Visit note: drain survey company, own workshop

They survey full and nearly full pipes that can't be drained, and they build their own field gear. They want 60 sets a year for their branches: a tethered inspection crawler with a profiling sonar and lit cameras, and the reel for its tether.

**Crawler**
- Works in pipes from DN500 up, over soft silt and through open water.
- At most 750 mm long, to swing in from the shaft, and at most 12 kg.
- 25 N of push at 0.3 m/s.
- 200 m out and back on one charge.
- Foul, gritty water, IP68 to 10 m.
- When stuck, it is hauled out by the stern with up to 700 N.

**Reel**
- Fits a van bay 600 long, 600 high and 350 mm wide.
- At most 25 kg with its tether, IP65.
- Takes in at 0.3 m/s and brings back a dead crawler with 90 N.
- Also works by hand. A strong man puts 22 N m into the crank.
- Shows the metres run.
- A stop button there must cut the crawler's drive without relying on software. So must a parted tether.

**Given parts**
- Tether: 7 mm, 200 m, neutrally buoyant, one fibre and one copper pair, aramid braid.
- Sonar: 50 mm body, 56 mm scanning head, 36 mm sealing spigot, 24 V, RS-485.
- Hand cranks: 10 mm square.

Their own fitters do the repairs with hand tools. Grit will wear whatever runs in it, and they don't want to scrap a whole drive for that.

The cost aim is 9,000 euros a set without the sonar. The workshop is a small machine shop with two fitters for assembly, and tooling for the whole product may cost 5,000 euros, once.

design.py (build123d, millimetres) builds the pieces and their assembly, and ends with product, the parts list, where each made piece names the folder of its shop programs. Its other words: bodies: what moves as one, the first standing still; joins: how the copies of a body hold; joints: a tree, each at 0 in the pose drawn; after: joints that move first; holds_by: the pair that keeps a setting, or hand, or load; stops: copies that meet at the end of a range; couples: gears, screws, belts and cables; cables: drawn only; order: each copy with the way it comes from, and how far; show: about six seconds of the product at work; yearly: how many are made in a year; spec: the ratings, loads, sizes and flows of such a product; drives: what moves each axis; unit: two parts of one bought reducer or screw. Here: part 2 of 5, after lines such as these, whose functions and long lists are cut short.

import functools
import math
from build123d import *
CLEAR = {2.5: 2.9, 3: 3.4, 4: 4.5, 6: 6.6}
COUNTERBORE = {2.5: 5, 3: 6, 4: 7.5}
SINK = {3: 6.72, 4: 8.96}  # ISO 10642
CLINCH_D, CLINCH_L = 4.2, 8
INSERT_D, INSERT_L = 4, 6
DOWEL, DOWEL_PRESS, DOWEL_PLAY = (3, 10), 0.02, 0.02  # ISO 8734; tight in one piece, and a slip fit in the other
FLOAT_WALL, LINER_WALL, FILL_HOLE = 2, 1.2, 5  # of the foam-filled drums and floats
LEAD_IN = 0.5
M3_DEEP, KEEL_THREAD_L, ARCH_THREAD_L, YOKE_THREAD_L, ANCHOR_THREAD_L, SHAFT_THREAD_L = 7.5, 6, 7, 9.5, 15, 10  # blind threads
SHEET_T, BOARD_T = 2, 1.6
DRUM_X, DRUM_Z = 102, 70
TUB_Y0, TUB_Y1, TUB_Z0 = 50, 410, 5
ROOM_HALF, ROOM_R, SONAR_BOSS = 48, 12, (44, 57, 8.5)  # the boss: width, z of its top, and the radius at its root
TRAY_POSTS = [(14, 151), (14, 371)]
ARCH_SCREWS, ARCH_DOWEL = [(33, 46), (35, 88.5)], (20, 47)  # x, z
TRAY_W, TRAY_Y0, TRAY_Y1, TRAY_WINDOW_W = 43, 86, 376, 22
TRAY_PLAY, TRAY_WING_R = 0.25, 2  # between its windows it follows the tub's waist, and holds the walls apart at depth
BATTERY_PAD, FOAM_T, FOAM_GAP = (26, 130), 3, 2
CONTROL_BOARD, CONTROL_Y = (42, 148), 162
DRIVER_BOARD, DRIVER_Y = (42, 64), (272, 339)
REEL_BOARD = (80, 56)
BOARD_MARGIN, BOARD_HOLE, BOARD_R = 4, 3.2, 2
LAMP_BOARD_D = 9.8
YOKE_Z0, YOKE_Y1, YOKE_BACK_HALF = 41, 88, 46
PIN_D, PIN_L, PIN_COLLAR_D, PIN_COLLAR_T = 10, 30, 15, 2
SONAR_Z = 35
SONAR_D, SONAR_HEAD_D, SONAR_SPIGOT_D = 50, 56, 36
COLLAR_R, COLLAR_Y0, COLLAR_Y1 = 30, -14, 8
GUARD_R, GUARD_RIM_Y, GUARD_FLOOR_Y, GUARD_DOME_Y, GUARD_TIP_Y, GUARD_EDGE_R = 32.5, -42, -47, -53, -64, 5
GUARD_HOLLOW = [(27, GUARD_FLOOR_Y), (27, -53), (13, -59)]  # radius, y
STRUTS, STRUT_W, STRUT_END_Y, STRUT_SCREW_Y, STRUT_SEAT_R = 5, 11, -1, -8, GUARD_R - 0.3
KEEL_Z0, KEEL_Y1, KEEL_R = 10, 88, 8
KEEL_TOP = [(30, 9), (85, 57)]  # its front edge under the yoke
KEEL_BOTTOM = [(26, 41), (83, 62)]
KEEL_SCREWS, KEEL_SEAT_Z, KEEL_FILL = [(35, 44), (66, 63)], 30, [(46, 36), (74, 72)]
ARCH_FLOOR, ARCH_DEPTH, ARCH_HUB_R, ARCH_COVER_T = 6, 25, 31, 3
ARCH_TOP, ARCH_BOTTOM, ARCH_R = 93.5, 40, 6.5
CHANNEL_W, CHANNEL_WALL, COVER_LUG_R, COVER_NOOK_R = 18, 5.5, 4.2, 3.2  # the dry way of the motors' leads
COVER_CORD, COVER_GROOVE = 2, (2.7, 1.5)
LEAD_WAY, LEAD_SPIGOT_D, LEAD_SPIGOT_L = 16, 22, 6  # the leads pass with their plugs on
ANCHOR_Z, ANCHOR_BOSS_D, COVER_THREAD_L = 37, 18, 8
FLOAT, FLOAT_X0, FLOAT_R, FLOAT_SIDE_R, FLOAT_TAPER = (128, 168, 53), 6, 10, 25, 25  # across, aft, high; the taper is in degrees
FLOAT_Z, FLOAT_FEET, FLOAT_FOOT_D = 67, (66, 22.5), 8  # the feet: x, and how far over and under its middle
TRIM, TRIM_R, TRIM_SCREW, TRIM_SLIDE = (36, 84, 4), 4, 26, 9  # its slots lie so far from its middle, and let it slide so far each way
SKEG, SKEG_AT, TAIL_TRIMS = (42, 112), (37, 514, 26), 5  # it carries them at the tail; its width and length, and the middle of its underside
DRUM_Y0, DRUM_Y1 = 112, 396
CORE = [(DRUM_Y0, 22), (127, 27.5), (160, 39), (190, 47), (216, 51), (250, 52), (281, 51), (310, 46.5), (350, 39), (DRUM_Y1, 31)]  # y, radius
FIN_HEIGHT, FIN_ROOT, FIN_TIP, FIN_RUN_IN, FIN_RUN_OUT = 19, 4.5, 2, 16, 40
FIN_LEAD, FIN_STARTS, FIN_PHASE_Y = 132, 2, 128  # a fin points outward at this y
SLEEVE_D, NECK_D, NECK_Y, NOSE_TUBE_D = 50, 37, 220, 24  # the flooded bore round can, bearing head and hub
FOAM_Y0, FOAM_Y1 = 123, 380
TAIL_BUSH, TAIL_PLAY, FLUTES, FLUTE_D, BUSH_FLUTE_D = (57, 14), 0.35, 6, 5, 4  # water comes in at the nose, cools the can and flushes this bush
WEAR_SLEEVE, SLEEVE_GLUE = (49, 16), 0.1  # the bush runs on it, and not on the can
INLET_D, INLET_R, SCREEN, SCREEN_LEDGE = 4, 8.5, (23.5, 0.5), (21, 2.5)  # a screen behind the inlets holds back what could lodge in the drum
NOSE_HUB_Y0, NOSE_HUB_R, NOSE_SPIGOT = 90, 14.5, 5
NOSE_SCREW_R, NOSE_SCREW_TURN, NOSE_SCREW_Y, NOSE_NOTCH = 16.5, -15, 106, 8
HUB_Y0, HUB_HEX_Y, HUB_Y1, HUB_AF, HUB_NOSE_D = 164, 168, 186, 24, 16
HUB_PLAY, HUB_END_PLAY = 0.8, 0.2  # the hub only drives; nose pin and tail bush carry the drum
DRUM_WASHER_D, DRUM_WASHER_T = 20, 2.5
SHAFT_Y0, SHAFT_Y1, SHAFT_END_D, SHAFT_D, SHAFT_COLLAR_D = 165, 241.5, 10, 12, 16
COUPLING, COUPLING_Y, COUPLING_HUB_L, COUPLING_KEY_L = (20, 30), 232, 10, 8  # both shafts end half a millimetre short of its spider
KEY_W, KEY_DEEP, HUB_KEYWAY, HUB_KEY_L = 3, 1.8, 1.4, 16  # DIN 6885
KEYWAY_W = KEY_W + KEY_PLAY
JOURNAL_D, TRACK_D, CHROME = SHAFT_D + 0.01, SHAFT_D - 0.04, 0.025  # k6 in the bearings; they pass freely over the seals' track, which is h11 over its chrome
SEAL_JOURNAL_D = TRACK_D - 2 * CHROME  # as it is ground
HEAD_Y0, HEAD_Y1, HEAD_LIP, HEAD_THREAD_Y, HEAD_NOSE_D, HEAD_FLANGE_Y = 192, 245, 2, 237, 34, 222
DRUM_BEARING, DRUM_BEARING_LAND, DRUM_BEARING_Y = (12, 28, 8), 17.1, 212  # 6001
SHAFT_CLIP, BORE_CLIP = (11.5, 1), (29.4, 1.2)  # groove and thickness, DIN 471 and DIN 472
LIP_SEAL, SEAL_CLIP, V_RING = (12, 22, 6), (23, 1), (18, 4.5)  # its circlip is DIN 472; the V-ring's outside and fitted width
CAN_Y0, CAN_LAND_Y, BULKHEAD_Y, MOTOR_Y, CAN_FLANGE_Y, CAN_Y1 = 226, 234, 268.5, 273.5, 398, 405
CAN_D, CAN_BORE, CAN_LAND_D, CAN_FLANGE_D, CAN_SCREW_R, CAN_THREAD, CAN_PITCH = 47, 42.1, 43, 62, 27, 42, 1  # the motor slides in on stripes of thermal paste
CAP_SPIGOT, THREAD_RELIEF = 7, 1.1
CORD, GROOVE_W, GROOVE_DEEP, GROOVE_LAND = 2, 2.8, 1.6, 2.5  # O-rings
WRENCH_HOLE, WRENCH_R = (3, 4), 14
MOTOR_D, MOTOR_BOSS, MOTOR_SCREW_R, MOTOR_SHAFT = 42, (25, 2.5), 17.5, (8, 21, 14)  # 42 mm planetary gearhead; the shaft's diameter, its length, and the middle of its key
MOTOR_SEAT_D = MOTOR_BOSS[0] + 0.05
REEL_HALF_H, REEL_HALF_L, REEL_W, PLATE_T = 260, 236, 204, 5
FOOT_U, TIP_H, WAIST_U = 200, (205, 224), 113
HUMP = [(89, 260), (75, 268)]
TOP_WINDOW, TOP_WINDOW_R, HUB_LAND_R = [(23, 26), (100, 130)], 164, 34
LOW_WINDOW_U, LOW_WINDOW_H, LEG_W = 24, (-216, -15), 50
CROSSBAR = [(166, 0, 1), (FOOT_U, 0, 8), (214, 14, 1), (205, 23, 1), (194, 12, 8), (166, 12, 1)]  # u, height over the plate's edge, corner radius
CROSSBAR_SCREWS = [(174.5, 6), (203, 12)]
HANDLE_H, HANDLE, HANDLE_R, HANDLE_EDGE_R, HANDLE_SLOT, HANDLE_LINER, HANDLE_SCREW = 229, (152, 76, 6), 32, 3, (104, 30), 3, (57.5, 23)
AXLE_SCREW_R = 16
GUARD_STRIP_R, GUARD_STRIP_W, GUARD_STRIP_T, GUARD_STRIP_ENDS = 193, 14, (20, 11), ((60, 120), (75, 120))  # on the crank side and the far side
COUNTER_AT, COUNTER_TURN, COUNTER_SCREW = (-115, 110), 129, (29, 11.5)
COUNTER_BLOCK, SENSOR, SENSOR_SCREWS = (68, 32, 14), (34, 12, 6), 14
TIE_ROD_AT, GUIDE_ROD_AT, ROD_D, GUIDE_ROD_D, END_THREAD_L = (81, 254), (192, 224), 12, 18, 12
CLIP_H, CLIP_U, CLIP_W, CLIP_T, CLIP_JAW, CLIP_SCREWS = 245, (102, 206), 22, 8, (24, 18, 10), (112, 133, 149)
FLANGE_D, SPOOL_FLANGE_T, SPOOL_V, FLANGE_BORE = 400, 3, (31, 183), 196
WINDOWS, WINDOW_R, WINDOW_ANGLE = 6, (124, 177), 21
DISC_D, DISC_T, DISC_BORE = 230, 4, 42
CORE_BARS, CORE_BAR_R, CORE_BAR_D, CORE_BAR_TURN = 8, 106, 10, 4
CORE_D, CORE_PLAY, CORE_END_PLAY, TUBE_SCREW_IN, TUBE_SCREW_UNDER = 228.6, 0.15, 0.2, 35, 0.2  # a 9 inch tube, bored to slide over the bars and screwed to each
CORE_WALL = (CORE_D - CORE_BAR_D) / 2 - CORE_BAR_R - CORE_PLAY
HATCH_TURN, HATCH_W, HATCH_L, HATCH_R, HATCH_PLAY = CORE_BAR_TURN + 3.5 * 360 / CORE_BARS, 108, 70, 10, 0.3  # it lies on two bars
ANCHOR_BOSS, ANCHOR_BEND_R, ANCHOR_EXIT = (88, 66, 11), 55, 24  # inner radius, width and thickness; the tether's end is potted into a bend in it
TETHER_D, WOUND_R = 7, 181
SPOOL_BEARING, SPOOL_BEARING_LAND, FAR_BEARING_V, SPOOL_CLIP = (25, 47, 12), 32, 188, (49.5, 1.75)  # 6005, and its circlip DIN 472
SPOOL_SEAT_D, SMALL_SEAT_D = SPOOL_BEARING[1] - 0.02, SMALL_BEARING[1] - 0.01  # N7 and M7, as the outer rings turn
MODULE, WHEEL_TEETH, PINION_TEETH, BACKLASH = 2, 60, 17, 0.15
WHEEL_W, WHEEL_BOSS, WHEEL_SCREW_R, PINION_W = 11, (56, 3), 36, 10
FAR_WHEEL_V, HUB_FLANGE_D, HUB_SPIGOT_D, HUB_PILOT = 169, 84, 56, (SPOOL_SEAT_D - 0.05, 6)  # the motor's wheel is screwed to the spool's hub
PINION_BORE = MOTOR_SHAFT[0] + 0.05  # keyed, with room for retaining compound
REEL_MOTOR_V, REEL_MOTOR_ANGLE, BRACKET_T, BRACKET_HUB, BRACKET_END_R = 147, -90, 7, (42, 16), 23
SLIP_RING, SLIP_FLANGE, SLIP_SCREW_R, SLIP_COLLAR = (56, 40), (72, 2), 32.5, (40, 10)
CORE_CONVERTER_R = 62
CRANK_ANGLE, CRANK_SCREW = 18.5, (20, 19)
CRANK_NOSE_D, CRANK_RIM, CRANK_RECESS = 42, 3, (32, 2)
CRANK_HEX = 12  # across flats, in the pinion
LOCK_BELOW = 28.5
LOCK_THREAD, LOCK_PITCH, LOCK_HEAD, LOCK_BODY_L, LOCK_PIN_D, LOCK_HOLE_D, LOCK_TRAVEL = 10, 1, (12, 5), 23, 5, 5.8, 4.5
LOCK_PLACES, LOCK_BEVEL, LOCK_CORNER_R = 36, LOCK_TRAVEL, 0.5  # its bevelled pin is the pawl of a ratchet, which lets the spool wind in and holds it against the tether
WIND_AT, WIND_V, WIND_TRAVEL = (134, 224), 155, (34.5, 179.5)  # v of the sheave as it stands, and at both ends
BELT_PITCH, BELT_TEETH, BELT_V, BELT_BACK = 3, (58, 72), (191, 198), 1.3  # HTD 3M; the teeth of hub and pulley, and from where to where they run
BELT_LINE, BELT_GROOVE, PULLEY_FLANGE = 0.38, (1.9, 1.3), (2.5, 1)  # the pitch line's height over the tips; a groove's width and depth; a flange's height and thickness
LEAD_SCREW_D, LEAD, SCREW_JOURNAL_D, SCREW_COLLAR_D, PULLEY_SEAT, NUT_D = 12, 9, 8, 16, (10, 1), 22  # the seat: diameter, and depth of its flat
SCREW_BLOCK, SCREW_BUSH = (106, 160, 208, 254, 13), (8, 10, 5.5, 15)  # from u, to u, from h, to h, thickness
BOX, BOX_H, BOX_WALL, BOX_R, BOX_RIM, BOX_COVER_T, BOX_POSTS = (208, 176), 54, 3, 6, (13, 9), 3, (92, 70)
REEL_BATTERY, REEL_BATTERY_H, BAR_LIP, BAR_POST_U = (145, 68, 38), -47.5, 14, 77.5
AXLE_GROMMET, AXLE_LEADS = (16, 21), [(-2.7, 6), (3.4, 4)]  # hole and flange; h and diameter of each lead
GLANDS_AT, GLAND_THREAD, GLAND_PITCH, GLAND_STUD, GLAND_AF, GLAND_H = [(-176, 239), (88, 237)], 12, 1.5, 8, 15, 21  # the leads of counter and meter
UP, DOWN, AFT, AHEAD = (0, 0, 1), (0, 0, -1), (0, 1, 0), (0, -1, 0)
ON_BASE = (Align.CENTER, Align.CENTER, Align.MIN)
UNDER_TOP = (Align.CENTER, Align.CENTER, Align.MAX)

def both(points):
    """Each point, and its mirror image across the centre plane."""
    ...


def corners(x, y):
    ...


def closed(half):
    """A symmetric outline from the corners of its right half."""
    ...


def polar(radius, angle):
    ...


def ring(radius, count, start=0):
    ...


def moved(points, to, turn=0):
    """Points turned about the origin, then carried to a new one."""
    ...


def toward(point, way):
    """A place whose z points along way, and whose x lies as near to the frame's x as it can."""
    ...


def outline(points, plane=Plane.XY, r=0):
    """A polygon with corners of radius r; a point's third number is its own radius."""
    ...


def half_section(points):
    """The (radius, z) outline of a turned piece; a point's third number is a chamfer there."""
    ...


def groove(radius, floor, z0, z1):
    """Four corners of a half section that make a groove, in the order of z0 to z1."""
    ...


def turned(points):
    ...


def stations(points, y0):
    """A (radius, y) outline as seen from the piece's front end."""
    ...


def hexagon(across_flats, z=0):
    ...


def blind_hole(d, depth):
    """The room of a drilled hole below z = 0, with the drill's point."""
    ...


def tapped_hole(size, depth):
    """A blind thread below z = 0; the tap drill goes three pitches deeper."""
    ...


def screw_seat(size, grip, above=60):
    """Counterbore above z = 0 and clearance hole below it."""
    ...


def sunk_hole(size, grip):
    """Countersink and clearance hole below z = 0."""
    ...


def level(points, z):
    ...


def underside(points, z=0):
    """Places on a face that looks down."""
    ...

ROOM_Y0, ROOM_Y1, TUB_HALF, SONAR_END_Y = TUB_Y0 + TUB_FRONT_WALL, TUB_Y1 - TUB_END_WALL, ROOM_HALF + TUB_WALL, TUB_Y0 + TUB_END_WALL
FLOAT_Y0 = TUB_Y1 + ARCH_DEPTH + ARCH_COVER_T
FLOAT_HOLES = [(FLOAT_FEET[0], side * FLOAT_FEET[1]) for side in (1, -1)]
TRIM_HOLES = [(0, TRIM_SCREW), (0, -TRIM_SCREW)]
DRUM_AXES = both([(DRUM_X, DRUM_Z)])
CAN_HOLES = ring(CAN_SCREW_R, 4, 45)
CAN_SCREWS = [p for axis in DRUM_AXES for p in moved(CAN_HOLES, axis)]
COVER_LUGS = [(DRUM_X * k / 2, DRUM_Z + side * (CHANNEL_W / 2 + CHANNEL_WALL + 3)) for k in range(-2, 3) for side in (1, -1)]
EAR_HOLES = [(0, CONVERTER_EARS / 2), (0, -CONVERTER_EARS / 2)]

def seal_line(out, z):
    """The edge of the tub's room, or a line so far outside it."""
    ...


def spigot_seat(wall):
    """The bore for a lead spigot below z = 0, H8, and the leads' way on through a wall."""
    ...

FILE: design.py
def keel_chamber(side, inset=0):
    """The foam-filled room in one wing of the keel."""
    wall = FLOAT_WALL + inset
    levels = (KEEL_Z0 + 1.5 * wall, YOKE_Z0 - wall)
    with BuildPart() as chamber:
        for z in levels:
            share = (z - KEEL_Z0) / (YOKE_Z0 - KEEL_Z0)
            a, b = (tuple(Vector(low) + (Vector(top) - Vector(low)) * share)[:2] for low, top in zip(KEEL_BOTTOM, KEEL_TOP))
            with BuildSketch(Plane.XY.offset(z)):
                add(outline(closed([a, b, (b[0], KEEL_Y1)]), r=KEEL_R))
                offset(amount=-1.5 * wall)
        loft()
        split(bisect_by=Plane((side * (COLLAR_R + wall), 0, 0), z_dir=(side, 0, 0)))
        with Locations((0, TUB_Y0 - 0.4 - wall, 0)):
            Box(2 * (TUB_HALF + 0.4 + wall), KEEL_Y1, 2 * YOKE_Z0, align=(Align.CENTER, Align.MIN, Align.MIN), mode=Mode.SUBTRACT)
        with Locations(*both(KEEL_SCREWS)):
            Cylinder(COUNTERBORE[3] / 2 + wall, YOKE_Z0, align=ON_BASE, mode=Mode.SUBTRACT)
    return chamber.part


def make_keel():
    with BuildPart() as keel:
        loft([outline(closed([a, b, (b[0], KEEL_Y1)]), Plane.XY.offset(z), KEEL_R) for (a, b), z in ((KEEL_BOTTOM, KEEL_Z0), (KEEL_TOP, YOKE_Z0))])
        fillet(keel.edges().group_by(Axis.Z)[0], 5)
        with Locations(toward((0, COLLAR_Y1 + 0.3, SONAR_Z), AFT)):  # belly round the sonar
            Cylinder(COLLAR_R, TUB_Y0 - COLLAR_Y1, align=ON_BASE)
            Cylinder(SONAR_D / 2 + 0.4, TUB_Y0, align=ON_BASE, mode=Mode.SUBTRACT)
        split(bisect_by=Plane.XY.offset(YOKE_Z0), keep=Keep.BOTTOM)
        with Locations((0, COLLAR_Y1, SONAR_Z)):  # the cradle opens upward
            Box(SONAR_D + 0.8, TUB_Y0, YOKE_Z0, align=(Align.CENTER, Align.MIN, Align.MIN), mode=Mode.SUBTRACT)
        with Locations((0, TUB_Y0 - 0.4, 0)):  # notch for the tub
            Box(2 * TUB_HALF + 0.8, KEEL_Y1, 2 * YOKE_Z0, align=(Align.CENTER, Align.MIN, Align.MIN), mode=Mode.SUBTRACT)
        with Locations(*underside(both(KEEL_SCREWS), KEEL_SEAT_Z)):
            add(screw_seat(3, YOKE_Z0 - KEEL_SEAT_Z), mode=Mode.SUBTRACT)
        add([keel_chamber(1), keel_chamber(-1)], mode=Mode.SUBTRACT)
        with Locations(*both(level(KEEL_FILL, YOKE_Z0))):  # the powder leaves and the foam goes in here
            Cylinder(FILL_HOLE / 2, FLOAT_WALL, align=UNDER_TOP, mode=Mode.SUBTRACT)
    return keel.part


def make_sonar_guard():
    """Its z runs aft from the tip of the dome."""
    rim, floor, dome, end, screw = (y - GUARD_TIP_Y for y in (GUARD_RIM_Y, GUARD_FLOOR_Y, GUARD_DOME_Y, STRUT_END_Y, STRUT_SCREW_Y))
    with BuildPart() as guard:
        with BuildSketch(Plane.XZ) as section:
            with BuildLine():
                crown = JernArc((0, 0), (1, 0), (GUARD_R**2 + dome**2) / (2 * dome), 2 * math.degrees(math.atan(dome / GUARD_R)))
                Polyline(crown @ 1, (GUARD_R, end), (COLLAR_R + 0.05, end), (COLLAR_R + 0.05, floor), *stations(GUARD_HOLLOW, GUARD_TIP_Y), (0, GUARD_HOLLOW[-1][1] - GUARD_TIP_Y), (0, 0))
            make_face()
            fillet(section.vertices().sort_by_distance((GUARD_R, dome, 0))[0], GUARD_EDGE_R)
        revolve(axis=Axis.Z)
        with BuildSketch(Plane.XY.offset(rim)):  # windows between the struts
            Circle(GUARD_R + 1)
            with PolarLocations(GUARD_R, STRUTS, -90):
                Rectangle(GUARD_R, STRUT_W, mode=Mode.SUBTRACT)
        extrude(amount=end, mode=Mode.SUBTRACT)
        with Locations(*(toward((*p, screw), (*p, 0)) for p in ring(GUARD_R, STRUTS, -90))):  # the screws' heads lie sunk in the struts
            CounterSinkHole(CLEAR[3] / 2, SINK[3] / 2 + GUARD_R - STRUT_SEAT_R, GUARD_R - COLLAR_R + 1, 90)
    return guard.part


def channel_line(out, z):
    """The edge of the arch's channel, or a line so far outside it."""
    with BuildSketch(Plane.XY.offset(z)) as slot:
        with Locations((0, DRUM_Z)):
            SlotCenterToCenter(2 * DRUM_X, CHANNEL_W + 2 * out)
    return slot.sketch


def channel_rim(z):
    """The channel's wall from outside, with a lug for each of the cover's screws."""
    with BuildSketch(Plane.XY.offset(z)) as rim:
        add(channel_line(CHANNEL_WALL, 0))
        with Locations(*COVER_LUGS):
            Circle(COVER_LUG_R)
        offset(amount=COVER_NOOK_R)
        offset(amount=-COVER_NOOK_R)
    return rim.sketch


def make_rear_arch():
    """A dry beam that carries the motor cans and joins their air to the hull's; its x is -x, and z runs aft from the tub."""
    land = (CHANNEL_WALL - COVER_GROOVE[0]) / 2
    with BuildPart() as arch:
        with BuildSketch() as floor:
            Polygon(*closed([(DRUM_X, ARCH_BOTTOM), (DRUM_X, ARCH_TOP)]), align=None)
            with Locations(*DRUM_AXES):
                Circle(ARCH_HUB_R)
            with Locations((0, ANCHOR_Z)):
                Circle(ANCHOR_BOSS_D / 2)
            fillet([v for v in floor.vertices() if min(abs(v.Y - ARCH_BOTTOM), abs(v.Y - ARCH_TOP)) < 0.01 and abs(v.X) < DRUM_X], ARCH_R)
        extrude(amount=ARCH_FLOOR)
        with BuildSketch() as rim:
            add(channel_rim(0))
            with Locations((0, ANCHOR_Z)):  # the eye bolt's boss is one with the lug over it
                Circle(ANCHOR_BOSS_D / 2)
                Rectangle(2 * COVER_LUG_R, COVER_LUGS[1][1] - ANCHOR_Z, align=(Align.CENTER, Align.MIN))
            fillet([v for v in rim.vertices() if abs(v.X) < ANCHOR_BOSS_D / 2 and 1 < v.Y - ANCHOR_Z < ANCHOR_BOSS_D / 2], COVER_NOOK_R)
        extrude(amount=ARCH_DEPTH)
        extrude(channel_line(0, ARCH_FLOOR), ARCH_DEPTH, dir=UP, mode=Mode.SUBTRACT)
        with BuildSketch(Plane.XY.offset(ARCH_DEPTH)):  # groove for the cover's O-ring
            add(channel_line(land + COVER_GROOVE[0], 0))
            add(channel_line(land, 0), mode=Mode.SUBTRACT)
        extrude(amount=-COVER_GROOVE[1], mode=Mode.SUBTRACT)
        with Locations(*level(COVER_LUGS, ARCH_DEPTH)):
            add(tapped_hole(3, COVER_THREAD_L), mode=Mode.SUBTRACT)
        with Locations((0, ANCHOR_Z, ARCH_DEPTH)):
            add(tapped_hole(6, ANCHOR_THREAD_L), mode=Mode.SUBTRACT)
        with Locations(*underside([(0, DRUM_Z), *DRUM_AXES])):
            add(spigot_seat(ARCH_FLOOR + 1), mode=Mode.SUBTRACT)
        for spots, d in ((both(ARCH_SCREWS), CLEAR[4]), (CAN_SCREWS, CLEAR[3]), ([(-ARCH_DOWEL[0], ARCH_DOWEL[1])], DOWEL[0] + DOWEL_PLAY), (both(moved(FLOAT_HOLES, (0, FLOAT_Z))), 4)):
            with Locations(*spots):
                Cylinder(d / 2, ARCH_FLOOR, align=ON_BASE, mode=Mode.SUBTRACT)
    return arch.part


def make_arch_cover():
    with BuildPart() as cover:
        extrude(channel_rim(0), ARCH_COVER_T, dir=UP)
        with Locations(*level(COVER_LUGS, ARCH_COVER_T)):
            add(sunk_hole(3, ARCH_COVER_T), mode=Mode.SUBTRACT)
    return cover.part


SKEG_X, SKEG_Y, SKEG_Z = SKEG_AT
SKEG_FACE = Location((SKEG_X, FLOAT_Z - SKEG_Z, SKEG_Y - FLOAT_Y0), (-90, 0, 0))  # the face that carries the trim weights, on the left float


def float_body(inset):
    """The left tail float, or what lies so far inside it; its z runs aft from the arch's cover, and its y down."""
    (width, length, high), (run, fall) = FLOAT, polar(1, FLOAT_TAPER)
    near, far, y0, y1 = FLOAT_X0 + inset, FLOAT_X0 + width - inset / run, inset, length - inset
    with BuildPart() as body:
        extrude(outline([(near, y0), (far - y0 * fall / run, y0), (far - y1 * fall / run, y1), (near, y1)], Plane.XZ), high / 2 - inset, both=True)
        fillet(body.edges().group_by(Axis.Z)[1].group_by(Axis.X)[-1], FLOAT_SIDE_R - inset)
        fillet(body.edges().filter_by(lambda edge: edge.center().Z > y1 - 0.1 or edge.center().X < near + 0.1 and edge.center().Z > y0 + 1), FLOAT_R - inset)
        with BuildSketch(Plane(SKEG_FACE).offset(-inset)):
            RectangleRounded(*(size - 2 * inset for size in SKEG), FLOAT_R - inset)
        extrude(amount=SKEG_Z - FLOAT_Z)
        with BuildSketch(Plane.XY.offset(FLOAT_WALL - inset)):  # a groove for each screw's head and its key
            with Locations(*((x, 2 * y) for x, y in FLOAT_HOLES)):
                SlotCenterToCenter(2 * FLOAT_FEET[1], COUNTERBORE[4] + 0.5 + 2 * inset, rotation=90)
        extrude(amount=length, mode=Mode.SUBTRACT)
        with Locations(*(SKEG_FACE * Pos(*p, 0) for p in TRIM_HOLES)):  # a hole for each insert, and inside the boss round it
            Cylinder(INSERT_D / 2 + 1.5 * inset, INSERT_L + 1.5 + inset, align=UNDER_TOP, mode=Mode.SUBTRACT)
    return body.part


def make_left_tail_float():
    with BuildPart() as shell:
        add(float_body(0))
        add(float_body(FLOAT_WALL), mode=Mode.SUBTRACT)
        with Locations(*FLOAT_HOLES):
            Cylinder(FLOAT_FOOT_D / 2, FLOAT_Y0 - TUB_Y1 - ARCH_FLOOR, align=UNDER_TOP)
            Cylinder(CLEAR[4] / 2, 2 * (FLOAT_Y0 - TUB_Y1), mode=Mode.SUBTRACT)
        with Locations(*((FLOAT_X0 + FLOAT[0] * k / 3, 0) for k in (1, 2))):  # the powder leaves and the foam goes in here
            Cylinder(FILL_HOLE, FLOAT_WALL, align=ON_BASE, mode=Mode.SUBTRACT)
    return shell.part


def make_right_tail_float():
    return mirror(make_left_tail_float(), Plane.YZ)


def make_left_tail_foam():
    return float_body(FLOAT_WALL + 0.1)


def make_right_tail_foam():
    return mirror(make_left_tail_foam(), Plane.YZ)


def make_trim_weight():
    with BuildPart() as weight:
        with BuildSketch():
            RectangleRounded(*TRIM[:2], TRIM_R)
            with Locations(*TRIM_HOLES):
                SlotCenterToCenter(2 * TRIM_SLIDE, CLEAR[3], rotation=90, mode=Mode.SUBTRACT)
        extrude(amount=TRIM[2])
    return weight.part


# ======== Tray, pads and boards


def board_holes(size):
    return corners(size[0] / 2 - BOARD_MARGIN, size[1] / 2 - BOARD_MARGIN)


BATTERY_Y = (TRAY_POSTS[0][1] + TRAY_POSTS[1][1]) / 2
TRAY_STANDOFFS = [p for size, y in ((CONTROL_BOARD, CONTROL_Y), *((DRIVER_BOARD, y) for y in DRIVER_Y)) for p in moved(board_holes(size), (0, y))]


def make_board_tray():
    with BuildPart() as tray:
        with BuildSketch():
            with Locations((0, (TRAY_Y0 + TRAY_Y1) / 2)):
                RectangleRounded(TRAY_W, TRAY_Y1 - TRAY_Y0, 3)
            for y0, y1 in ((TRAY_Y0 + 8, BATTERY_Y - BATTERY_PAD[1] / 2), (BATTERY_Y + BATTERY_PAD[1] / 2, TRAY_Y1 - 10)):  # windows ahead of the battery's pad and behind it
                with Locations((0, (y0 + y1) / 2)):
                    SlotOverall(y1 - y0, TRAY_WINDOW_W, rotation=90, mode=Mode.SUBTRACT)
        extrude(amount=SHEET_T)
        with BuildSketch() as wings:
            add(seal_line(-TRAY_PLAY, 0))
            with Locations((0, BATTERY_Y)):
                Rectangle(2 * ROOM_HALF, BATTERY_PAD[1], mode=Mode.INTERSECT)
            fillet(wings.vertices(), TRAY_WING_R)
        extrude(amount=SHEET_T)
        for spots, d in ((both(TRAY_POSTS), CLEAR[3]), (TRAY_STANDOFFS, CLINCH_D)):
            with Locations(*spots):
                Hole(d / 2)
    return tray.part


def make_battery_pad():
    with BuildPart() as pad:
        with BuildSketch():
            RectangleRounded(*BATTERY_PAD, 4)
        extrude(amount=FOAM_T)
    return pad.part


def bare_board(size):
    with BuildPart() as board:
        with BuildSketch():
            RectangleRounded(*size, BOARD_R)
            with Locations(*board_holes(size)):
                Circle(BOARD_HOLE / 2, mode=Mode.SUBTRACT)
        extrude(amount=BOARD_T)
    return board.part


def make_control_board():
    return bare_board(CONTROL_BOARD)


def make_motor_driver():
    return bare_board(DRIVER_BOARD)


def make_reel_board():
    return bare_board(REEL_BOARD)


def make_lamp_board():
    with BuildPart() as board:
        Cylinder(LAMP_BOARD_D / 2, BOARD_T, align=ON_BASE)
    return board.part


# ======== Drums and their drives; each piece's z runs aft from its front end

NOSE_SCREWS = ring(NOSE_SCREW_R, 3, NOSE_SCREW_TURN)
MOTOR_SCREWS = ring(MOTOR_SCREW_R, 4, 45)
SEAT_END_Y, SCREEN_Y = DRUM_BEARING_Y + 2 * DRUM_BEARING[2], DRUM_Y0 + NOSE_SPIGOT + SCREEN[1]
WEB_Y, SOCKET_R, TAIL_BUSH_Y = HUB_Y0 + HUB_END_PLAY, (HUB_AF + HUB_PLAY + FLUTE_D) / 2, DRUM_Y1 - TAIL_BUSH[1]


def core_line(inset=0):
    """The drum's core, as radius over z; its parameter is y."""
    return Edge.make_spline([Vector(r - inset, y - DRUM_Y0) for y, r in CORE], parameters=[y for y, _ in CORE])


def core_radius(y):
    return core_line().geom_adaptor().Value(y).X()


def fin(hand, turn):
    """One start of the screw: a rib of even height that runs in and out at the drum's ends."""
    first, last, steps = DRUM_Y0 + FIN_ROOT, DRUM_Y1 - FIN_ROOT, 56
    sections = []
    for k in range(steps + 1):
        y = first + (last - first) * k / steps
        root = core_radius(y) - FLOAT_WALL / 2
        tip = core_radius(y) + 1 + (FIN_HEIGHT - 1) * math.sin(math.pi / 2 * min(1, (y - first) / FIN_RUN_IN, (last - y) / FIN_RUN_OUT))
        tip = min(tip, DRUM_Z - 0.05)  # level over half a lead, so that one fin always stands on the floor
        angle = turn + hand * 360 * (y - FIN_PHASE_Y) / FIN_LEAD
        sections.append(Wire.make_polygon([(*polar(r, angle), y - DRUM_Y0 + dz) for r, dz in ((root, -FIN_ROOT / 2), (tip, -FIN_TIP / 2), (tip, FIN_TIP / 2), (root, FIN_ROOT / 2))]))
    return Solid.make_loft(sections)


def float_chamber(inset=0):
    """The closed room between a drum's skin and its inner walls."""
    wall = LINER_WALL + inset
    ys = [FOAM_Y0 + inset + (FOAM_Y1 - FOAM_Y0 - 2 * inset) * k / 12 for k in range(13)]
    inner = [(SLEEVE_D / 2 + wall, ys[-1]), (SLEEVE_D / 2 + wall, NECK_Y - wall), (NECK_D / 2 + wall, NECK_Y - wall), (NECK_D / 2 + wall, HUB_Y1 - wall), (SOCKET_R + wall, HUB_Y1 - wall),
             (SOCKET_R + wall, WEB_Y - FLUTE_D - wall), (NOSE_TUBE_D / 2 + wall, WEB_Y - FLUTE_D - wall), (NOSE_TUBE_D / 2 + wall, ys[0])]
    with BuildSketch(Plane.XZ) as section:
        with BuildLine():
            skin = Spline(*stations([(core_radius(y) - FLOAT_WALL - inset, y) for y in ys], DRUM_Y0))
            Polyline(skin @ 1, *stations(inner, DRUM_Y0), skin @ 0)
        make_face()
    return section.sketch

def drum(hand):
    seat, nose, floor = TAIL_BUSH[0] / 2 + 0.15, (HUB_NOSE_D + HUB_PLAY) / 2, HUB_HEX_Y - HUB_END_PLAY
    bore = [(seat, DRUM_Y1), (seat, TAIL_BUSH_Y), (SLEEVE_D / 2, TAIL_BUSH_Y), (SLEEVE_D / 2, NECK_Y), (NECK_D / 2, NECK_Y), (NECK_D / 2, HUB_Y1), (nose, HUB_Y1), (nose, WEB_Y), (NOSE_TUBE_D / 2, WEB_Y),
            *groove(NOSE_TUBE_D / 2, SCREEN_LEDGE[0] / 2, SCREEN_Y + SCREEN_LEDGE[1], SCREEN_Y), (NOSE_TUBE_D / 2, DRUM_Y0)]
    with BuildPart() as shell:
        with BuildSketch(Plane.XZ):
            with BuildLine():
                add(line := core_line())
                Polyline(line @ 1, *stations(bore, DRUM_Y0), line @ 0)
            make_face()
        revolve(axis=Axis.Z)
        for start in range(FIN_STARTS):
            add(fin(hand, 360 * start / FIN_STARTS))
        revolve(float_chamber(), Axis.Z, mode=Mode.SUBTRACT)
        extrude(hexagon(HUB_AF + HUB_PLAY, floor - DRUM_Y0), HUB_Y1 - floor, mode=Mode.SUBTRACT)  # socket for the hub
        with Locations(*level(ring((HUB_AF + HUB_PLAY) / 2, FLUTES, 30), HUB_Y1 - DRUM_Y0)):  # the water's way past the hub
            Cylinder(FLUTE_D / 2, HUB_Y1 - WEB_Y + FLUTE_D, align=UNDER_TOP, mode=Mode.SUBTRACT)
        with Locations(*NOSE_SCREWS):
            Cylinder(INSERT_D / 2, INSERT_L + 2, align=ON_BASE, mode=Mode.SUBTRACT)
        with Locations(*moved(NOSE_SCREWS, (0, 0), 60)):  # the powder leaves and the foam goes in here
            Cylinder(FILL_HOLE / 2, FOAM_Y0 - DRUM_Y0 + 1, align=ON_BASE, mode=Mode.SUBTRACT)
    return shell.part


def make_left_drum():
    return drum(-1)


def make_right_drum():
    return drum(1)


def make_drum_foam():
    with BuildPart() as foam:
        revolve(float_chamber(0.1), Axis.Z)
    return foam.part


def make_nose_hub():
    bore, spigot, end = PIN_D / 2 + 0.05, NOSE_TUBE_D / 2 - 0.1, DRUM_Y0 + NOSE_SPIGOT
    with BuildPart() as hub:
        revolve(half_section(stations([(bore, NOSE_HUB_Y0, LEAD_IN), (NOSE_HUB_R, NOSE_HUB_Y0), (CORE[0][1], DRUM_Y0), (spigot, DRUM_Y0), (spigot, end, LEAD_IN), (bore, end)], NOSE_HUB_Y0)), Axis.Z)
        with BuildSketch():  # notches for the screws' heads
            with PolarLocations(NOSE_SCREW_R + NOSE_NOTCH / 2, 3, NOSE_SCREW_TURN):
                SlotCenterToCenter(NOSE_NOTCH, COUNTERBORE[3])
        extrude(amount=NOSE_SCREW_Y - NOSE_HUB_Y0, mode=Mode.SUBTRACT)
        with Locations(*NOSE_SCREWS):
            Hole(CLEAR[3] / 2)
        with Locations(*ring(INLET_R, FLUTES, NOSE_SCREW_TURN + 30)):  # inlets for the cooling water
            Hole(INLET_D / 2)
    return hub.part


def make_tail_bush():
    """A water-lubricated bearing, on which the drum's tail runs round its can; the chamfer ahead leads the water to its flutes."""
    (outside, length), bore = TAIL_BUSH, WEAR_SLEEVE[0] + TAIL_PLAY
    with BuildPart() as bush:
        revolve(half_section([(bore / 2, 0, 1.5), (outside / 2, 0, LEAD_IN), (outside / 2, length), (bore / 2, length, 1)]), Axis.Z)
        with Locations(*ring(bore / 2, FLUTES)):
            Hole(BUSH_FLUTE_D / 2)
    return bush.part


def make_wear_sleeve():
    """Hard-chromed, and bonded to the can against its flange; warmed, it comes off to be renewed."""
    (outside, length), bore = WEAR_SLEEVE, CAN_D + SLEEVE_GLUE
    return turned([(bore / 2, 0), (outside / 2, 0, LEAD_IN), (outside / 2, length), (bore / 2, length, LEAD_IN)])


def make_drive_hub():
    with BuildPart() as hub:
        extrude(hexagon(HUB_AF, HUB_HEX_Y - HUB_Y0), HUB_Y1 - HUB_HEX_Y)
        add(turned([(0, 0), (HUB_NOSE_D / 2, 0, LEAD_IN), (HUB_NOSE_D / 2, HUB_HEX_Y - HUB_Y0), (0, HUB_HEX_Y - HUB_Y0)]))
        Hole(SHAFT_END_D / 2)
        Box(SHAFT_END_D / 2 + HUB_KEYWAY, KEYWAY_W, HUB_Y1 - HUB_Y0, align=(Align.MIN, Align.CENTER, Align.MIN), mode=Mode.SUBTRACT)  # keyway, DIN 6885
    return hub.part


def make_drum_washer():
    return turned([(CLEAR[4] / 2, 0), (DRUM_WASHER_D / 2, 0), (DRUM_WASHER_D / 2, DRUM_WASHER_T, 0.4), (CLEAR[4] / 2, DRUM_WASHER_T)])


def keyway(width, length, floor, z):
    """A closed keyway in the +x side of a shaft, about z."""
    with BuildPart() as slot:
        with BuildSketch(Plane.YZ.offset(floor)):
            with Locations((0, z)):
                SlotOverall(length, width, rotation=90)
        extrude(amount=3 * width)
    return slot.part


HUB_KEY_Y, TRACK_Y, CLIP_GROOVE_Y = (SHAFT_Y0 + HUB_Y1) / 2, HUB_Y1 + 1.2, DRUM_BEARING_Y - SHAFT_CLIP[1] - 0.1
COUPLING_KEY_Y, SEAL_CLIP_Y = (COUPLING_Y + SHAFT_Y1) / 2, HEAD_Y0 + HEAD_LIP + 2 * LIP_SEAL[2]


def make_drive_shaft():
    end, track, journal, collar = SHAFT_END_D / 2 - 0.01, SEAL_JOURNAL_D / 2, JOURNAL_D / 2, SHAFT_COLLAR_D / 2
    with BuildPart() as shaft:
        revolve(half_section(stations([(0, SHAFT_Y0), (end, SHAFT_Y0, LEAD_IN), (end, HUB_Y1), (track - 0.4, HUB_Y1), (track, TRACK_Y),  # the seals' track is hard-chromed
                                       *groove(track, SHAFT_CLIP[0] / 2, CLIP_GROOVE_Y, DRUM_BEARING_Y)[:3], (journal, DRUM_BEARING_Y),
                                       (journal, SEAT_END_Y), (collar, SEAT_END_Y), (collar, COUPLING_Y - 0.5), (end, COUPLING_Y - 0.5), (end, SHAFT_Y1, LEAD_IN), (0, SHAFT_Y1)], SHAFT_Y0)), Axis.Z)
        with Locations(*underside([(0, 0)])):
            add(tapped_hole(4, SHAFT_THREAD_L), mode=Mode.SUBTRACT)
        for length, y in ((HUB_KEY_L, HUB_KEY_Y), (COUPLING_KEY_L, COUPLING_KEY_Y)):
            add(keyway(KEY_W, length, SHAFT_END_D / 2 - KEY_DEEP, y - SHAFT_Y0), mode=Mode.SUBTRACT)
    return shaft.part


def make_bearing_head():
    seat, seal, land, thread = (DRUM_BEARING[1] - 0.01) / 2, LIP_SEAL[1] / 2, CAN_LAND_D / 2 - 0.03, CAN_THREAD / 2  # the seat is M7
    outside = [(HEAD_NOSE_D / 2, HEAD_Y0, 1), (HEAD_NOSE_D / 2, HEAD_FLANGE_Y), (CAN_D / 2, HEAD_FLANGE_Y, 1), (CAN_D / 2, CAN_Y0), (land, CAN_Y0),
               *groove(land, CAN_LAND_D / 2 - GROOVE_DEEP, CAN_Y0 + GROOVE_LAND, CAN_Y0 + GROOVE_LAND + GROOVE_W), (land, CAN_LAND_Y - 0.5),
               (thread - THREAD_RELIEF, CAN_LAND_Y - 0.5), (thread - THREAD_RELIEF, HEAD_THREAD_Y), (thread, HEAD_THREAD_Y), (thread, HEAD_Y1, 1)]  # M42 x 1
    inside = [(seat + 3, HEAD_Y1), (seat + 3, SEAT_END_Y + 4), (seat, SEAT_END_Y + 4, LEAD_IN), *groove(seat, BORE_CLIP[0] / 2, SEAT_END_Y + BORE_CLIP[1] + 0.1, SEAT_END_Y),
              (seat, DRUM_BEARING_Y), (seal, DRUM_BEARING_Y, 1), *groove(seal, SEAL_CLIP[0] / 2, SEAL_CLIP_Y + SEAL_CLIP[1] + 0.1, SEAL_CLIP_Y),
              (seal, HEAD_Y0 + HEAD_LIP), (SHAFT_D / 2 + 0.5, HEAD_Y0 + HEAD_LIP), (SHAFT_D / 2 + 0.5, HEAD_Y0)]
    with BuildPart() as head:
        revolve(half_section(stations(outside + inside, HEAD_Y0)), Axis.Z)
        with Locations(*underside(ring(WRENCH_R, 2))):
            add(blind_hole(*WRENCH_HOLE), mode=Mode.SUBTRACT)
    return head.part


def make_motor_can():
    bore, boss, thread = CAN_BORE / 2, MOTOR_SEAT_D / 2, CAN_THREAD / 2
    outside = [(CAN_D / 2, CAN_Y0), (CAN_D / 2, CAN_FLANGE_Y), (CAN_FLANGE_D / 2, CAN_FLANGE_Y, LEAD_IN), (CAN_FLANGE_D / 2, CAN_Y1, LEAD_IN)]
    inside = [(bore, CAN_Y1, 1), (bore, MOTOR_Y), (boss, MOTOR_Y), (boss, BULKHEAD_Y), (thread + 0.3, BULKHEAD_Y), (thread + 0.3, HEAD_Y1 + 1), (thread, HEAD_Y1 + 1),
              (thread, CAN_LAND_Y), (CAN_LAND_D / 2, CAN_LAND_Y), (CAN_LAND_D / 2, CAN_Y0, 0.8)]  # M42 x 1 ahead of the bulkhead
    with BuildPart() as can:
        revolve(half_section(stations(outside + inside, CAN_Y0)), Axis.Z)
        with Locations(*level(MOTOR_SCREWS, BULKHEAD_Y - CAN_Y0)):
            Cylinder(CLEAR[3] / 2, MOTOR_Y - BULKHEAD_Y, align=ON_BASE, mode=Mode.SUBTRACT)
        with Locations(*level(CAN_HOLES, CAN_FLANGE_Y - CAN_Y0)):
            Cylinder(3 / 2, CAN_Y1 - CAN_FLANGE_Y, align=ON_BASE, mode=Mode.SUBTRACT)
    return can.part


def lead_spigot(root, end):
    """Corners of a half section, from the root to the end of a spigot with an O-ring."""
    r, middle, half = LEAD_SPIGOT_D / 2 - 0.03, (root + end) / 2, math.copysign(GROOVE_W / 2, end - root)
    return [(r, root), *groove(r, LEAD_SPIGOT_D / 2 - GROOVE_DEEP, middle - half, middle + half), (r, end, LEAD_IN), (LEAD_WAY / 2, end, LEAD_IN)]


def make_can_cap():
    """One spigot centres and seals it in the can, the other in the arch."""
    spigot, front = CAN_BORE / 2 - 0.03, CAN_Y1 - CAP_SPIGOT
    with BuildPart() as cap:
        revolve(half_section(stations([(LEAD_WAY / 2, CAN_Y1), (spigot - 4, CAN_Y1), (spigot - 4, front), (spigot, front, LEAD_IN),
                                       *groove(spigot, CAN_BORE / 2 - GROOVE_DEEP, front + GROOVE_LAND, front + GROOVE_LAND + GROOVE_W), (spigot, CAN_Y1),
                                       (CAN_FLANGE_D / 2, CAN_Y1), (CAN_FLANGE_D / 2, TUB_Y1, LEAD_IN), *lead_spigot(TUB_Y1, TUB_Y1 + LEAD_SPIGOT_L)], front)), Axis.Z)
        with Locations(*CAN_HOLES):
            Hole(CLEAR[3] / 2)
    return cap.part


def make_lead_sleeve():
    """It centres the arch on the tub, and seals the leads' way between them."""
    return turned([*reversed(lead_spigot(0, -LEAD_SPIGOT_L)[1:]), *lead_spigot(0, LEAD_SPIGOT_L)[1:]])


# ======== Reel; flat pieces lie in u and h, with z toward the crank side

GEAR_CENTRES = MODULE * (WHEEL_TEETH + PINION_TEETH) / 2
CRANK_AT, REEL_MOTOR_AT = polar(GEAR_CENTRES, CRANK_ANGLE), polar(GEAR_CENTRES, REEL_MOTOR_ANGLE)
LOCK_AT = (CRANK_AT[0], CRANK_AT[1] - LOCK_BELOW)
INNER_W, FAR_V = REEL_W - 2 * PLATE_T, REEL_W - PLATE_T
NEAR_DISC_V, FAR_DISC_V = SPOOL_V[0] - SPOOL_FLANGE_T - DISC_T, SPOOL_V[1] + SPOOL_FLANGE_T  # their faces toward the crank side
BAR_ENDS = [p for u, rise in CROSSBAR_SCREWS for p in corners(u, REEL_HALF_H - rise)]
AXLE_SCREWS = ring(AXLE_SCREW_R, 4)
HANDLE_SCREWS = moved(corners(*HANDLE_SCREW), (0, HANDLE_H))
STRIP_SCREWS, FAR_STRIP_SCREWS = ([polar(GUARD_STRIP_R, angle) for angle in ends] for ends in GUARD_STRIP_ENDS)
ROD_ENDS = [TIE_ROD_AT, GUIDE_ROD_AT]
CRANK_SCREWS = moved(corners(*CRANK_SCREW), CRANK_AT)
COUNTER_SCREWS = moved(corners(*COUNTER_SCREW), COUNTER_AT, COUNTER_TURN)
BAR_POSTS = both([(BAR_POST_U, REEL_BATTERY_H)])
CORE_SCREWS = ring(CORE_BAR_R, CORE_BARS, CORE_BAR_TURN)
WHEEL_SCREWS, SLIP_SCREWS = ring(WHEEL_SCREW_R, 6), ring(SLIP_SCREW_R, 3, 30)
CORE_L, BAR_TURNS = SPOOL_V[1] - SPOOL_V[0], [CORE_BAR_TURN + 360 * k / CORE_BARS for k in range(CORE_BARS)]
COLLAR_V = NEAR_DISC_V + DISC_T + SLIP_RING[1] + 1 + SLIP_COLLAR[1] / 2  # the slip ring's set screw, which is reached through the hatch
BELT_R = [teeth * BELT_PITCH / (2 * math.pi) - BELT_LINE for teeth in BELT_TEETH]


def plate_outline():
    sag = REEL_HALF_L - WAIST_U
    waist_r = (TIP_H[0] ** 2 + sag**2) / (2 * sag)
    with BuildSketch() as plate:
        add(outline(closed([(FOOT_U, -REEL_HALF_H, 8), (REEL_HALF_L, -TIP_H[1], 8), (REEL_HALF_L, TIP_H[1], 8), (FOOT_U, REEL_HALF_H, 8), (*HUMP[0], 10), (*HUMP[1], 20)])))
        with Locations(*both([(WAIST_U + waist_r, 0)])):
            Circle(waist_r, mode=Mode.SUBTRACT)
        fillet([v for v in plate.vertices() if abs(abs(v.Y) - TIP_H[0]) < 0.1], 8)
    with BuildSketch() as top:
        Polygon(*closed([*TOP_WINDOW, (TOP_WINDOW[1][0], TOP_WINDOW_R + 1)]), align=None)
        Circle(TOP_WINDOW_R, mode=Mode.INTERSECT)
        Circle(HUB_LAND_R, mode=Mode.SUBTRACT)
        fillet([v for v in top.vertices() if v.Y > 2 * HUB_LAND_R], 18)
    with BuildSketch() as low:
        with Locations((LOW_WINDOW_U, LOW_WINDOW_H[0])):
            Rectangle(FOOT_U, LOW_WINDOW_H[1] - LOW_WINDOW_H[0], align=Align.MIN)
        with Locations((WAIST_U + waist_r, 0)):
            Circle(waist_r + LEG_W, mode=Mode.SUBTRACT)
        fillet(low.vertices(), 8)
    with BuildSketch() as whole:
        add(plate.sketch)
        add([top.sketch, low.sketch, low.sketch.mirror(Plane.YZ)], mode=Mode.SUBTRACT)
        with Locations((0, HANDLE_H)):
            RectangleRounded(*(size + 2 * HANDLE_LINER + 0.6 for size in HANDLE_SLOT), HANDLE_SLOT[1] / 2 + 1, mode=Mode.SUBTRACT)
    return whole.sketch


def make_crank_plate():
    """Its outer face is on top."""
    with BuildPart() as plate:
        extrude(plate_outline(), PLATE_T, dir=UP)
        for spots, d in (([CRANK_AT], CRANK_NOSE_D + 0.3), ([LOCK_AT], LOCK_THREAD + 0.5), (HANDLE_SCREWS, 4), ([(u, CLIP_H) for u in CLIP_SCREWS], CLEAR[4])):
            with Locations(*spots):
                Hole(d / 2)
        for spots, size in ((BAR_ENDS + AXLE_SCREWS + STRIP_SCREWS + ROD_ENDS + CRANK_SCREWS, 4), (COUNTER_SCREWS, 3)):
            with Locations(*level(spots, PLATE_T)):
                add(sunk_hole(size, PLATE_T), mode=Mode.SUBTRACT)
    return plate.part


def make_control_plate():
    """Its outer face is the underside."""
    with BuildPart() as plate:
        extrude(plate_outline(), PLATE_T, dir=UP)
        for spots, d in (([(0, 0)], AXLE_GROMMET[1] + 0.6), ([WIND_AT], SCREW_BUSH[1]), (HANDLE_SCREWS + corners(*BOX_POSTS), 4), (GLANDS_AT, GLAND_THREAD)):
            with Locations(*spots):
                Hole(d / 2)
        with Locations(*underside(BAR_ENDS + AXLE_SCREWS + FAR_STRIP_SCREWS + ROD_ENDS)):
            add(sunk_hole(4, PLATE_T), mode=Mode.SUBTRACT)
    return plate.part


def make_crossbar():
    with BuildPart() as bar:
        extrude(outline(CROSSBAR), INNER_W, dir=UP)
        with Locations(*level(CROSSBAR_SCREWS, INNER_W), *underside(CROSSBAR_SCREWS)):
            add(tapped_hole(4, END_THREAD_L), mode=Mode.SUBTRACT)
    return bar.part


def make_handle():
    with BuildPart() as handle:
        with BuildSketch():
            RectangleRounded(*HANDLE[:2], HANDLE_R)
        extrude(amount=HANDLE[2])
        with BuildSketch():  # it lines the plate's slot
            RectangleRounded(*(size + 2 * HANDLE_LINER for size in HANDLE_SLOT), HANDLE_SLOT[1] / 2 + 1)
        extrude(amount=-PLATE_T)
        with BuildSketch():
            RectangleRounded(*HANDLE_SLOT, HANDLE_SLOT[1] / 2 + 1 - HANDLE_LINER)
        extrude(amount=HANDLE[2], both=True, mode=Mode.SUBTRACT)
        fillet(handle.edges().group_by(Axis.Z)[-1], HANDLE_EDGE_R)
        with Locations(*level(corners(*HANDLE_SCREW), HANDLE[2])):
            add(sunk_hole(4, HANDLE[2]), mode=Mode.SUBTRACT)
    return handle.part


def guard_strip(side):
    """It keeps slack turns from falling between plate and flange."""
    start, end = GUARD_STRIP_ENDS[side]
    with BuildPart() as strip:
        with BuildSketch():
            SlotArc(CenterArc((0, 0), GUARD_STRIP_R, start, end - start), GUARD_STRIP_W)
        extrude(amount=GUARD_STRIP_T[side])
        with Locations(*(STRIP_SCREWS, FAR_STRIP_SCREWS)[side]):
            Hole(4 / 2)
    return strip.part


def make_flange_guard():
    return guard_strip(0)


def make_far_guard():
    return guard_strip(1)


def tapped_block(size, holes, r=3):
    with BuildPart() as block:
        with BuildSketch():
            RectangleRounded(*size[:2], r)
        extrude(amount=size[2])
        for spots, d in holes:
            with Locations(*spots):
                Hole(d / 2)
    return block.part


SENSOR_HOLES = [(-SENSOR_SCREWS + 2, 0), (2, 0)]


def make_counter_block():
    return tapped_block(COUNTER_BLOCK, [(corners(*COUNTER_SCREW) + SENSOR_HOLES, 3)])


SCREW_BLOCK_AT = ((SCREW_BLOCK[0] + SCREW_BLOCK[1]) / 2, (SCREW_BLOCK[2] + SCREW_BLOCK[3]) / 2)
*SCREW_BLOCK_THREADS, SCREW_BLOCK_EYE = moved([*((u, CLIP_H) for u in CLIP_SCREWS), WIND_AT], [-c for c in SCREW_BLOCK_AT])
SCREW_BLOCK_BORE, NUT_SEAT_D = SCREW_JOURNAL_D + 0.2, NUT_D + 0.1


def make_screw_block():
    """The lead screw's bearing on the crank side."""
    u0, u1, h0, h1, thickness = SCREW_BLOCK
    return tapped_block((u1 - u0, h1 - h0, thickness), [(SCREW_BLOCK_THREADS, 4), ([SCREW_BLOCK_EYE], SCREW_BLOCK_BORE)])


def make_crank_clip():
    """Its x is u."""
    jaw, height, gap = CLIP_JAW
    with BuildPart() as clip:
        extrude(outline([(CLIP_U[0], -CLIP_W / 2, 10), (CLIP_U[1], -CLIP_W / 2, 1), (CLIP_U[1], CLIP_W / 2, 1), (CLIP_U[0], CLIP_W / 2, 10)]), height, dir=UP)
        with Locations((CLIP_U[1] - jaw, 0, CLIP_T)):
            Box(CLIP_U[1], 2 * CLIP_W, height, align=(Align.MAX, Align.CENTER, Align.MIN), mode=Mode.SUBTRACT)
        with Locations((CLIP_U[1], 0, CLIP_T + 1)):  # the crank's arm goes between the two jaws
            Box(3 * jaw, gap, height, align=ON_BASE, mode=Mode.SUBTRACT)
        with Locations((CLIP_SCREWS[0], 0, CLIP_T)):
            add(sunk_hole(4, CLIP_T), mode=Mode.SUBTRACT)
        with Locations(*((u, 0) for u in CLIP_SCREWS[1:])):
            Hole(CLEAR[4] / 2)
    return clip.part


def tapped_rod(d, length):
    with BuildPart() as rod:
        revolve(half_section([(0, 0), (d / 2, 0, LEAD_IN), (d / 2, length, LEAD_IN), (0, length)]), Axis.Z)
        with Locations((0, 0, length), *underside([(0, 0)])):
            add(tapped_hole(4, END_THREAD_L), mode=Mode.SUBTRACT)
    return rod.part


def make_cross_rod():
    return tapped_rod(ROD_D, INNER_W)


def make_guide_rod():
    return tapped_rod(GUIDE_ROD_D, INNER_W)


TUBE_SCREW_Z = (CORE_L - TUBE_SCREW_IN, TUBE_SCREW_IN)


def make_core_bar():
    with BuildPart() as bar:
        add(tapped_rod(CORE_BAR_D, CORE_L))
        with Locations(*(toward((0, 0, z), (1, 0, 0)) for z in TUBE_SCREW_Z)):
            Cylinder(3 / 2, CORE_BAR_D + 1, mode=Mode.SUBTRACT)
    return bar.part


def make_spool_flange():
    with BuildSketch() as window:
        Circle(WINDOW_R[1])
        Circle(WINDOW_R[0], mode=Mode.SUBTRACT)
        Polygon((0, 0), polar(FLANGE_D, -WINDOW_ANGLE / 2), polar(FLANGE_D, WINDOW_ANGLE / 2), align=None, mode=Mode.INTERSECT)
        fillet(window.vertices().filter_by(lambda v: abs(v.Y) > 1), 6)
    with BuildPart() as flange:
        with BuildSketch():
            Circle(FLANGE_D / 2)
            Circle(FLANGE_BORE / 2, mode=Mode.SUBTRACT)
            with PolarLocations(0, WINDOWS):
                add(window.sketch, mode=Mode.SUBTRACT)
            with Locations(*CORE_SCREWS):
                Circle(CLEAR[4] / 2, mode=Mode.SUBTRACT)
        extrude(amount=SPOOL_FLANGE_T)
    return flange.part


LOCK_R = math.hypot(*LOCK_AT)
CORE_CONVERTER_SCREWS = moved(EAR_HOLES, (-CORE_CONVERTER_R, 0))


def make_crank_disc():
    with BuildSketch() as catch:  # its round side bears on the lock's pin, and its straight side lifts the pin by the bevel
        add(outline(closed([(LOCK_HOLE_D / 2, 0), (LOCK_HOLE_D / 2, LOCK_HOLE_D / 2, LOCK_CORNER_R)])))
        Circle(LOCK_HOLE_D / 2)
    with BuildPart() as disc:
        with BuildSketch():
            Circle(DISC_D / 2)
            with PolarLocations(LOCK_R, LOCK_PLACES):
                add(catch.sketch, mode=Mode.SUBTRACT)
        extrude(amount=DISC_T)
        for spots, d in (([(0, 0)], DISC_BORE), (SLIP_SCREWS + CORE_CONVERTER_SCREWS, 3)):
            with Locations(*spots):
                Hole(d / 2)
        with Locations(*level(CORE_SCREWS, DISC_T), *underside(WHEEL_SCREWS)):
            add(sunk_hole(4, DISC_T), mode=Mode.SUBTRACT)
    return disc.part


def make_motor_disc():
    with BuildPart() as disc:
        Cylinder(DISC_D / 2, DISC_T, align=ON_BASE)
        Hole(HUB_SPIGOT_D / 2 + 0.1)
        with Locations(*underside(CORE_SCREWS + WHEEL_SCREWS)):
            add(sunk_hole(4, DISC_T), mode=Mode.SUBTRACT)
    return disc.part


def on_core(radius):
    """Where the tube's screws go in, bar by bar; x runs through the hatch's middle, and z from the far flange."""
    return [toward((*polar(radius, turn - HATCH_TURN), z), (*polar(1, turn - HATCH_TURN), 0)) for turn in BAR_TURNS for z in TUBE_SCREW_Z]


def hatch_outline(inset):
    with BuildSketch(Plane.YZ) as hatch:
        with Locations((0, CORE_L)):
            RectangleRounded(HATCH_W - 2 * inset, 2 * (HATCH_L - inset), HATCH_R - inset)
    return hatch.sketch


@functools.cache
def core_tube():
    bore, ends = CORE_D / 2 - CORE_WALL, (CORE_END_PLAY, CORE_L - CORE_END_PLAY)
    with BuildPart() as tube:
        revolve(half_section([(bore, ends[0], 1), (CORE_D / 2, ends[0]), (CORE_D / 2, ends[1]), (bore, ends[1])]), Axis.Z)  # with a lead-in for the bars
        with Locations(*on_core(CORE_D / 2)):
            CounterSinkHole(CLEAR[3] / 2, SINK[3] / 2 + TUBE_SCREW_UNDER, CORE_WALL + 1, 90)
    return tube.part


def make_spool_core():
    with BuildPart() as core:
        add(core_tube())
        extrude(hatch_outline(0), CORE_D, dir=(1, 0, 0), mode=Mode.SUBTRACT)
    return core.part


ANCHOR_V = SPOOL_V[0] + CORE_END_PLAY + ANCHOR_BOSS[2] / 2
ANCHOR_CENTRE = polar((CORE_D + TETHER_D) / 2 - ANCHOR_BEND_R, ANCHOR_EXIT)


def make_tether_anchor():
    """The core's hatch. The tether's braid is potted into its bend, and the plugs are made through the opening."""
    inner, width, thickness = ANCHOR_BOSS
    with BuildPart() as anchor:
        add(core_tube())
        extrude(hatch_outline(HATCH_PLAY), CORE_D, dir=(1, 0, 0), mode=Mode.INTERSECT)
        with BuildSketch(Plane.XY.offset(CORE_L - CORE_END_PLAY)):
            Circle((CORE_D - CORE_WALL) / 2)
            Circle(inner, mode=Mode.SUBTRACT)
            Rectangle(CORE_D, width, align=(Align.MIN, Align.CENTER), mode=Mode.INTERSECT)
        extrude(amount=-thickness)
        with Locations(Location((*ANCHOR_CENTRE, SPOOL_V[1] - ANCHOR_V), (0, 0, 180))):
            Torus(ANCHOR_BEND_R, TETHER_D / 2 + 0.3, mode=Mode.SUBTRACT)
    return anchor.part


def gear_outline(teeth):
    """Involute teeth of 20 degrees, the first one on x."""
    pitch = MODULE * teeth / 2
    base, root, tip = pitch * math.cos(math.radians(20)), pitch - 1.25 * MODULE, pitch + MODULE
    involute = lambda r: math.sqrt((r / base) ** 2 - 1) - math.acos(base / r)
    half = lambda r: math.degrees((math.pi * MODULE / 2 - BACKLASH) / (2 * pitch) + involute(pitch) - involute(max(r, base)))
    foot = root + 0.35 * MODULE
    radii = [foot, max(base, foot + 0.5), pitch, (pitch + tip) / 2, tip]
    flank = [(r, half(r)) for r in radii]
    toe = (root, half(foot) + math.degrees(0.3 * MODULE / root))
    at = lambda p, side, step=0: polar(p[0], 360 * step / teeth + side * p[1])
    with BuildLine() as tooth:
        for side in (-1, 1):
            ThreePointArc(*(at(p, side) for p in flank[:3]))
            ThreePointArc(*(at(p, side) for p in flank[2:]))
            RadiusArc(at(toe, side), at(flank[0], side), -0.4 * MODULE * side)
        RadiusArc(at(flank[-1], -1), at(flank[-1], 1), -tip)
        RadiusArc(at(toe, 1), at(toe, -1, 1), -root)
    return Face(Wire([edge.rotate(Axis.Z, 360 * k / teeth) for k in range(teeth) for edge in tooth.edges()]))


def make_spool_wheel():
    """The crank's wheel is also the spool's bearing block, and the motor's is centred by the same seat; it lies with z = 0 on disc or hub."""
    seat, width = SPOOL_SEAT_D, SPOOL_BEARING[2]
    with BuildPart() as wheel:
        extrude(gear_outline(WHEEL_TEETH), WHEEL_W, dir=UP)
        Cylinder(WHEEL_BOSS[0] / 2, WHEEL_W + WHEEL_BOSS[1], align=ON_BASE)
        add(turned([(0, 0), (seat / 2 + LEAD_IN, 0), (seat / 2, LEAD_IN), (seat / 2, width), (0, width)]), mode=Mode.SUBTRACT)
        Hole(DISC_BORE / 2)
        with Locations(*WHEEL_SCREWS):
            Hole(4 / 2)
    return wheel.part


def belt_teeth(k, z):
    """The toothed outline of the spool's hub (0) or of the screw's pulley (1)."""
    with BuildSketch(Plane.XY.offset(z)) as teeth:
        Circle(BELT_R[k])
        with PolarLocations(BELT_R[k] - BELT_GROOVE[1] + BELT_GROOVE[0] / 2 + 0.5, BELT_TEETH[k]):
            SlotCenterToCenter(1, BELT_GROOVE[0], mode=Mode.SUBTRACT)
    return teeth.sketch


HUB_V = FAR_WHEEL_V - HUB_PILOT[1]


def spool_hub_blank():
    pilot, seat, floor = HUB_PILOT[0] / 2, SPOOL_SEAT_D / 2, FAR_BEARING_V - SPOOL_BEARING[2]
    bore, flange, spigot = DISC_BORE / 2, HUB_FLANGE_D / 2, HUB_SPIGOT_D / 2
    outside = [(pilot, HUB_V, LEAD_IN), (pilot, FAR_WHEEL_V), (flange, FAR_WHEEL_V, LEAD_IN), (flange, FAR_DISC_V), (spigot, FAR_DISC_V),
               (spigot, BELT_V[0]), (BELT_R[0], BELT_V[0]), (BELT_R[0], BELT_V[1])]
    inside = [(seat + 0.2, BELT_V[1]), *groove(seat + 0.2, SPOOL_CLIP[0] / 2, FAR_BEARING_V + SPOOL_CLIP[1] + 0.1, FAR_BEARING_V)[:3], (seat, FAR_BEARING_V), (seat, floor), (bore, floor), (bore, HUB_V, LEAD_IN)]
    return turned(stations(outside + inside, HUB_V))

def make_spool_hub():
    """The spool's far bearing block, with the pilot for the motor's wheel and the level wind's pulley; its z runs toward the control plate."""
    with BuildPart() as hub:
        add(spool_hub_blank())
        with BuildSketch(Plane.XY.offset(BELT_V[0] - HUB_V)):
            Circle(HUB_SPIGOT_D / 2)
            add(belt_teeth(0, 0), mode=Mode.SUBTRACT)
        extrude(amount=BELT_V[1] - BELT_V[0], mode=Mode.SUBTRACT)
        with Locations(*WHEEL_SCREWS):
            Hole(CLEAR[4] / 2)
    return hub.part


def make_motor_pinion():
    with BuildPart() as pinion:
        extrude(gear_outline(PINION_TEETH), PINION_W, dir=UP)
        Hole(PINION_BORE / 2)
        Box(MOTOR_SHAFT[0] / 2 + HUB_KEYWAY, KEYWAY_W, PINION_W, align=(Align.MIN, Align.CENTER, Align.MIN), mode=Mode.SUBTRACT)  # keyway, DIN 6885
    return pinion.part


def make_crank_pinion():
    with BuildPart() as pinion:
        extrude(gear_outline(PINION_TEETH), PINION_W, dir=UP)
        extrude(outline(ring(CRANK_HEX / math.sqrt(3), 6), r=0.7), PINION_W, dir=UP, mode=Mode.SUBTRACT)  # round corners, against cracks in the quench
    return pinion.part


BRACKET_V = REEL_MOTOR_V + BRACKET_T  # its face toward the wheel
AXLE_KEY_V = BRACKET_V - BRACKET_HUB[1] / 2
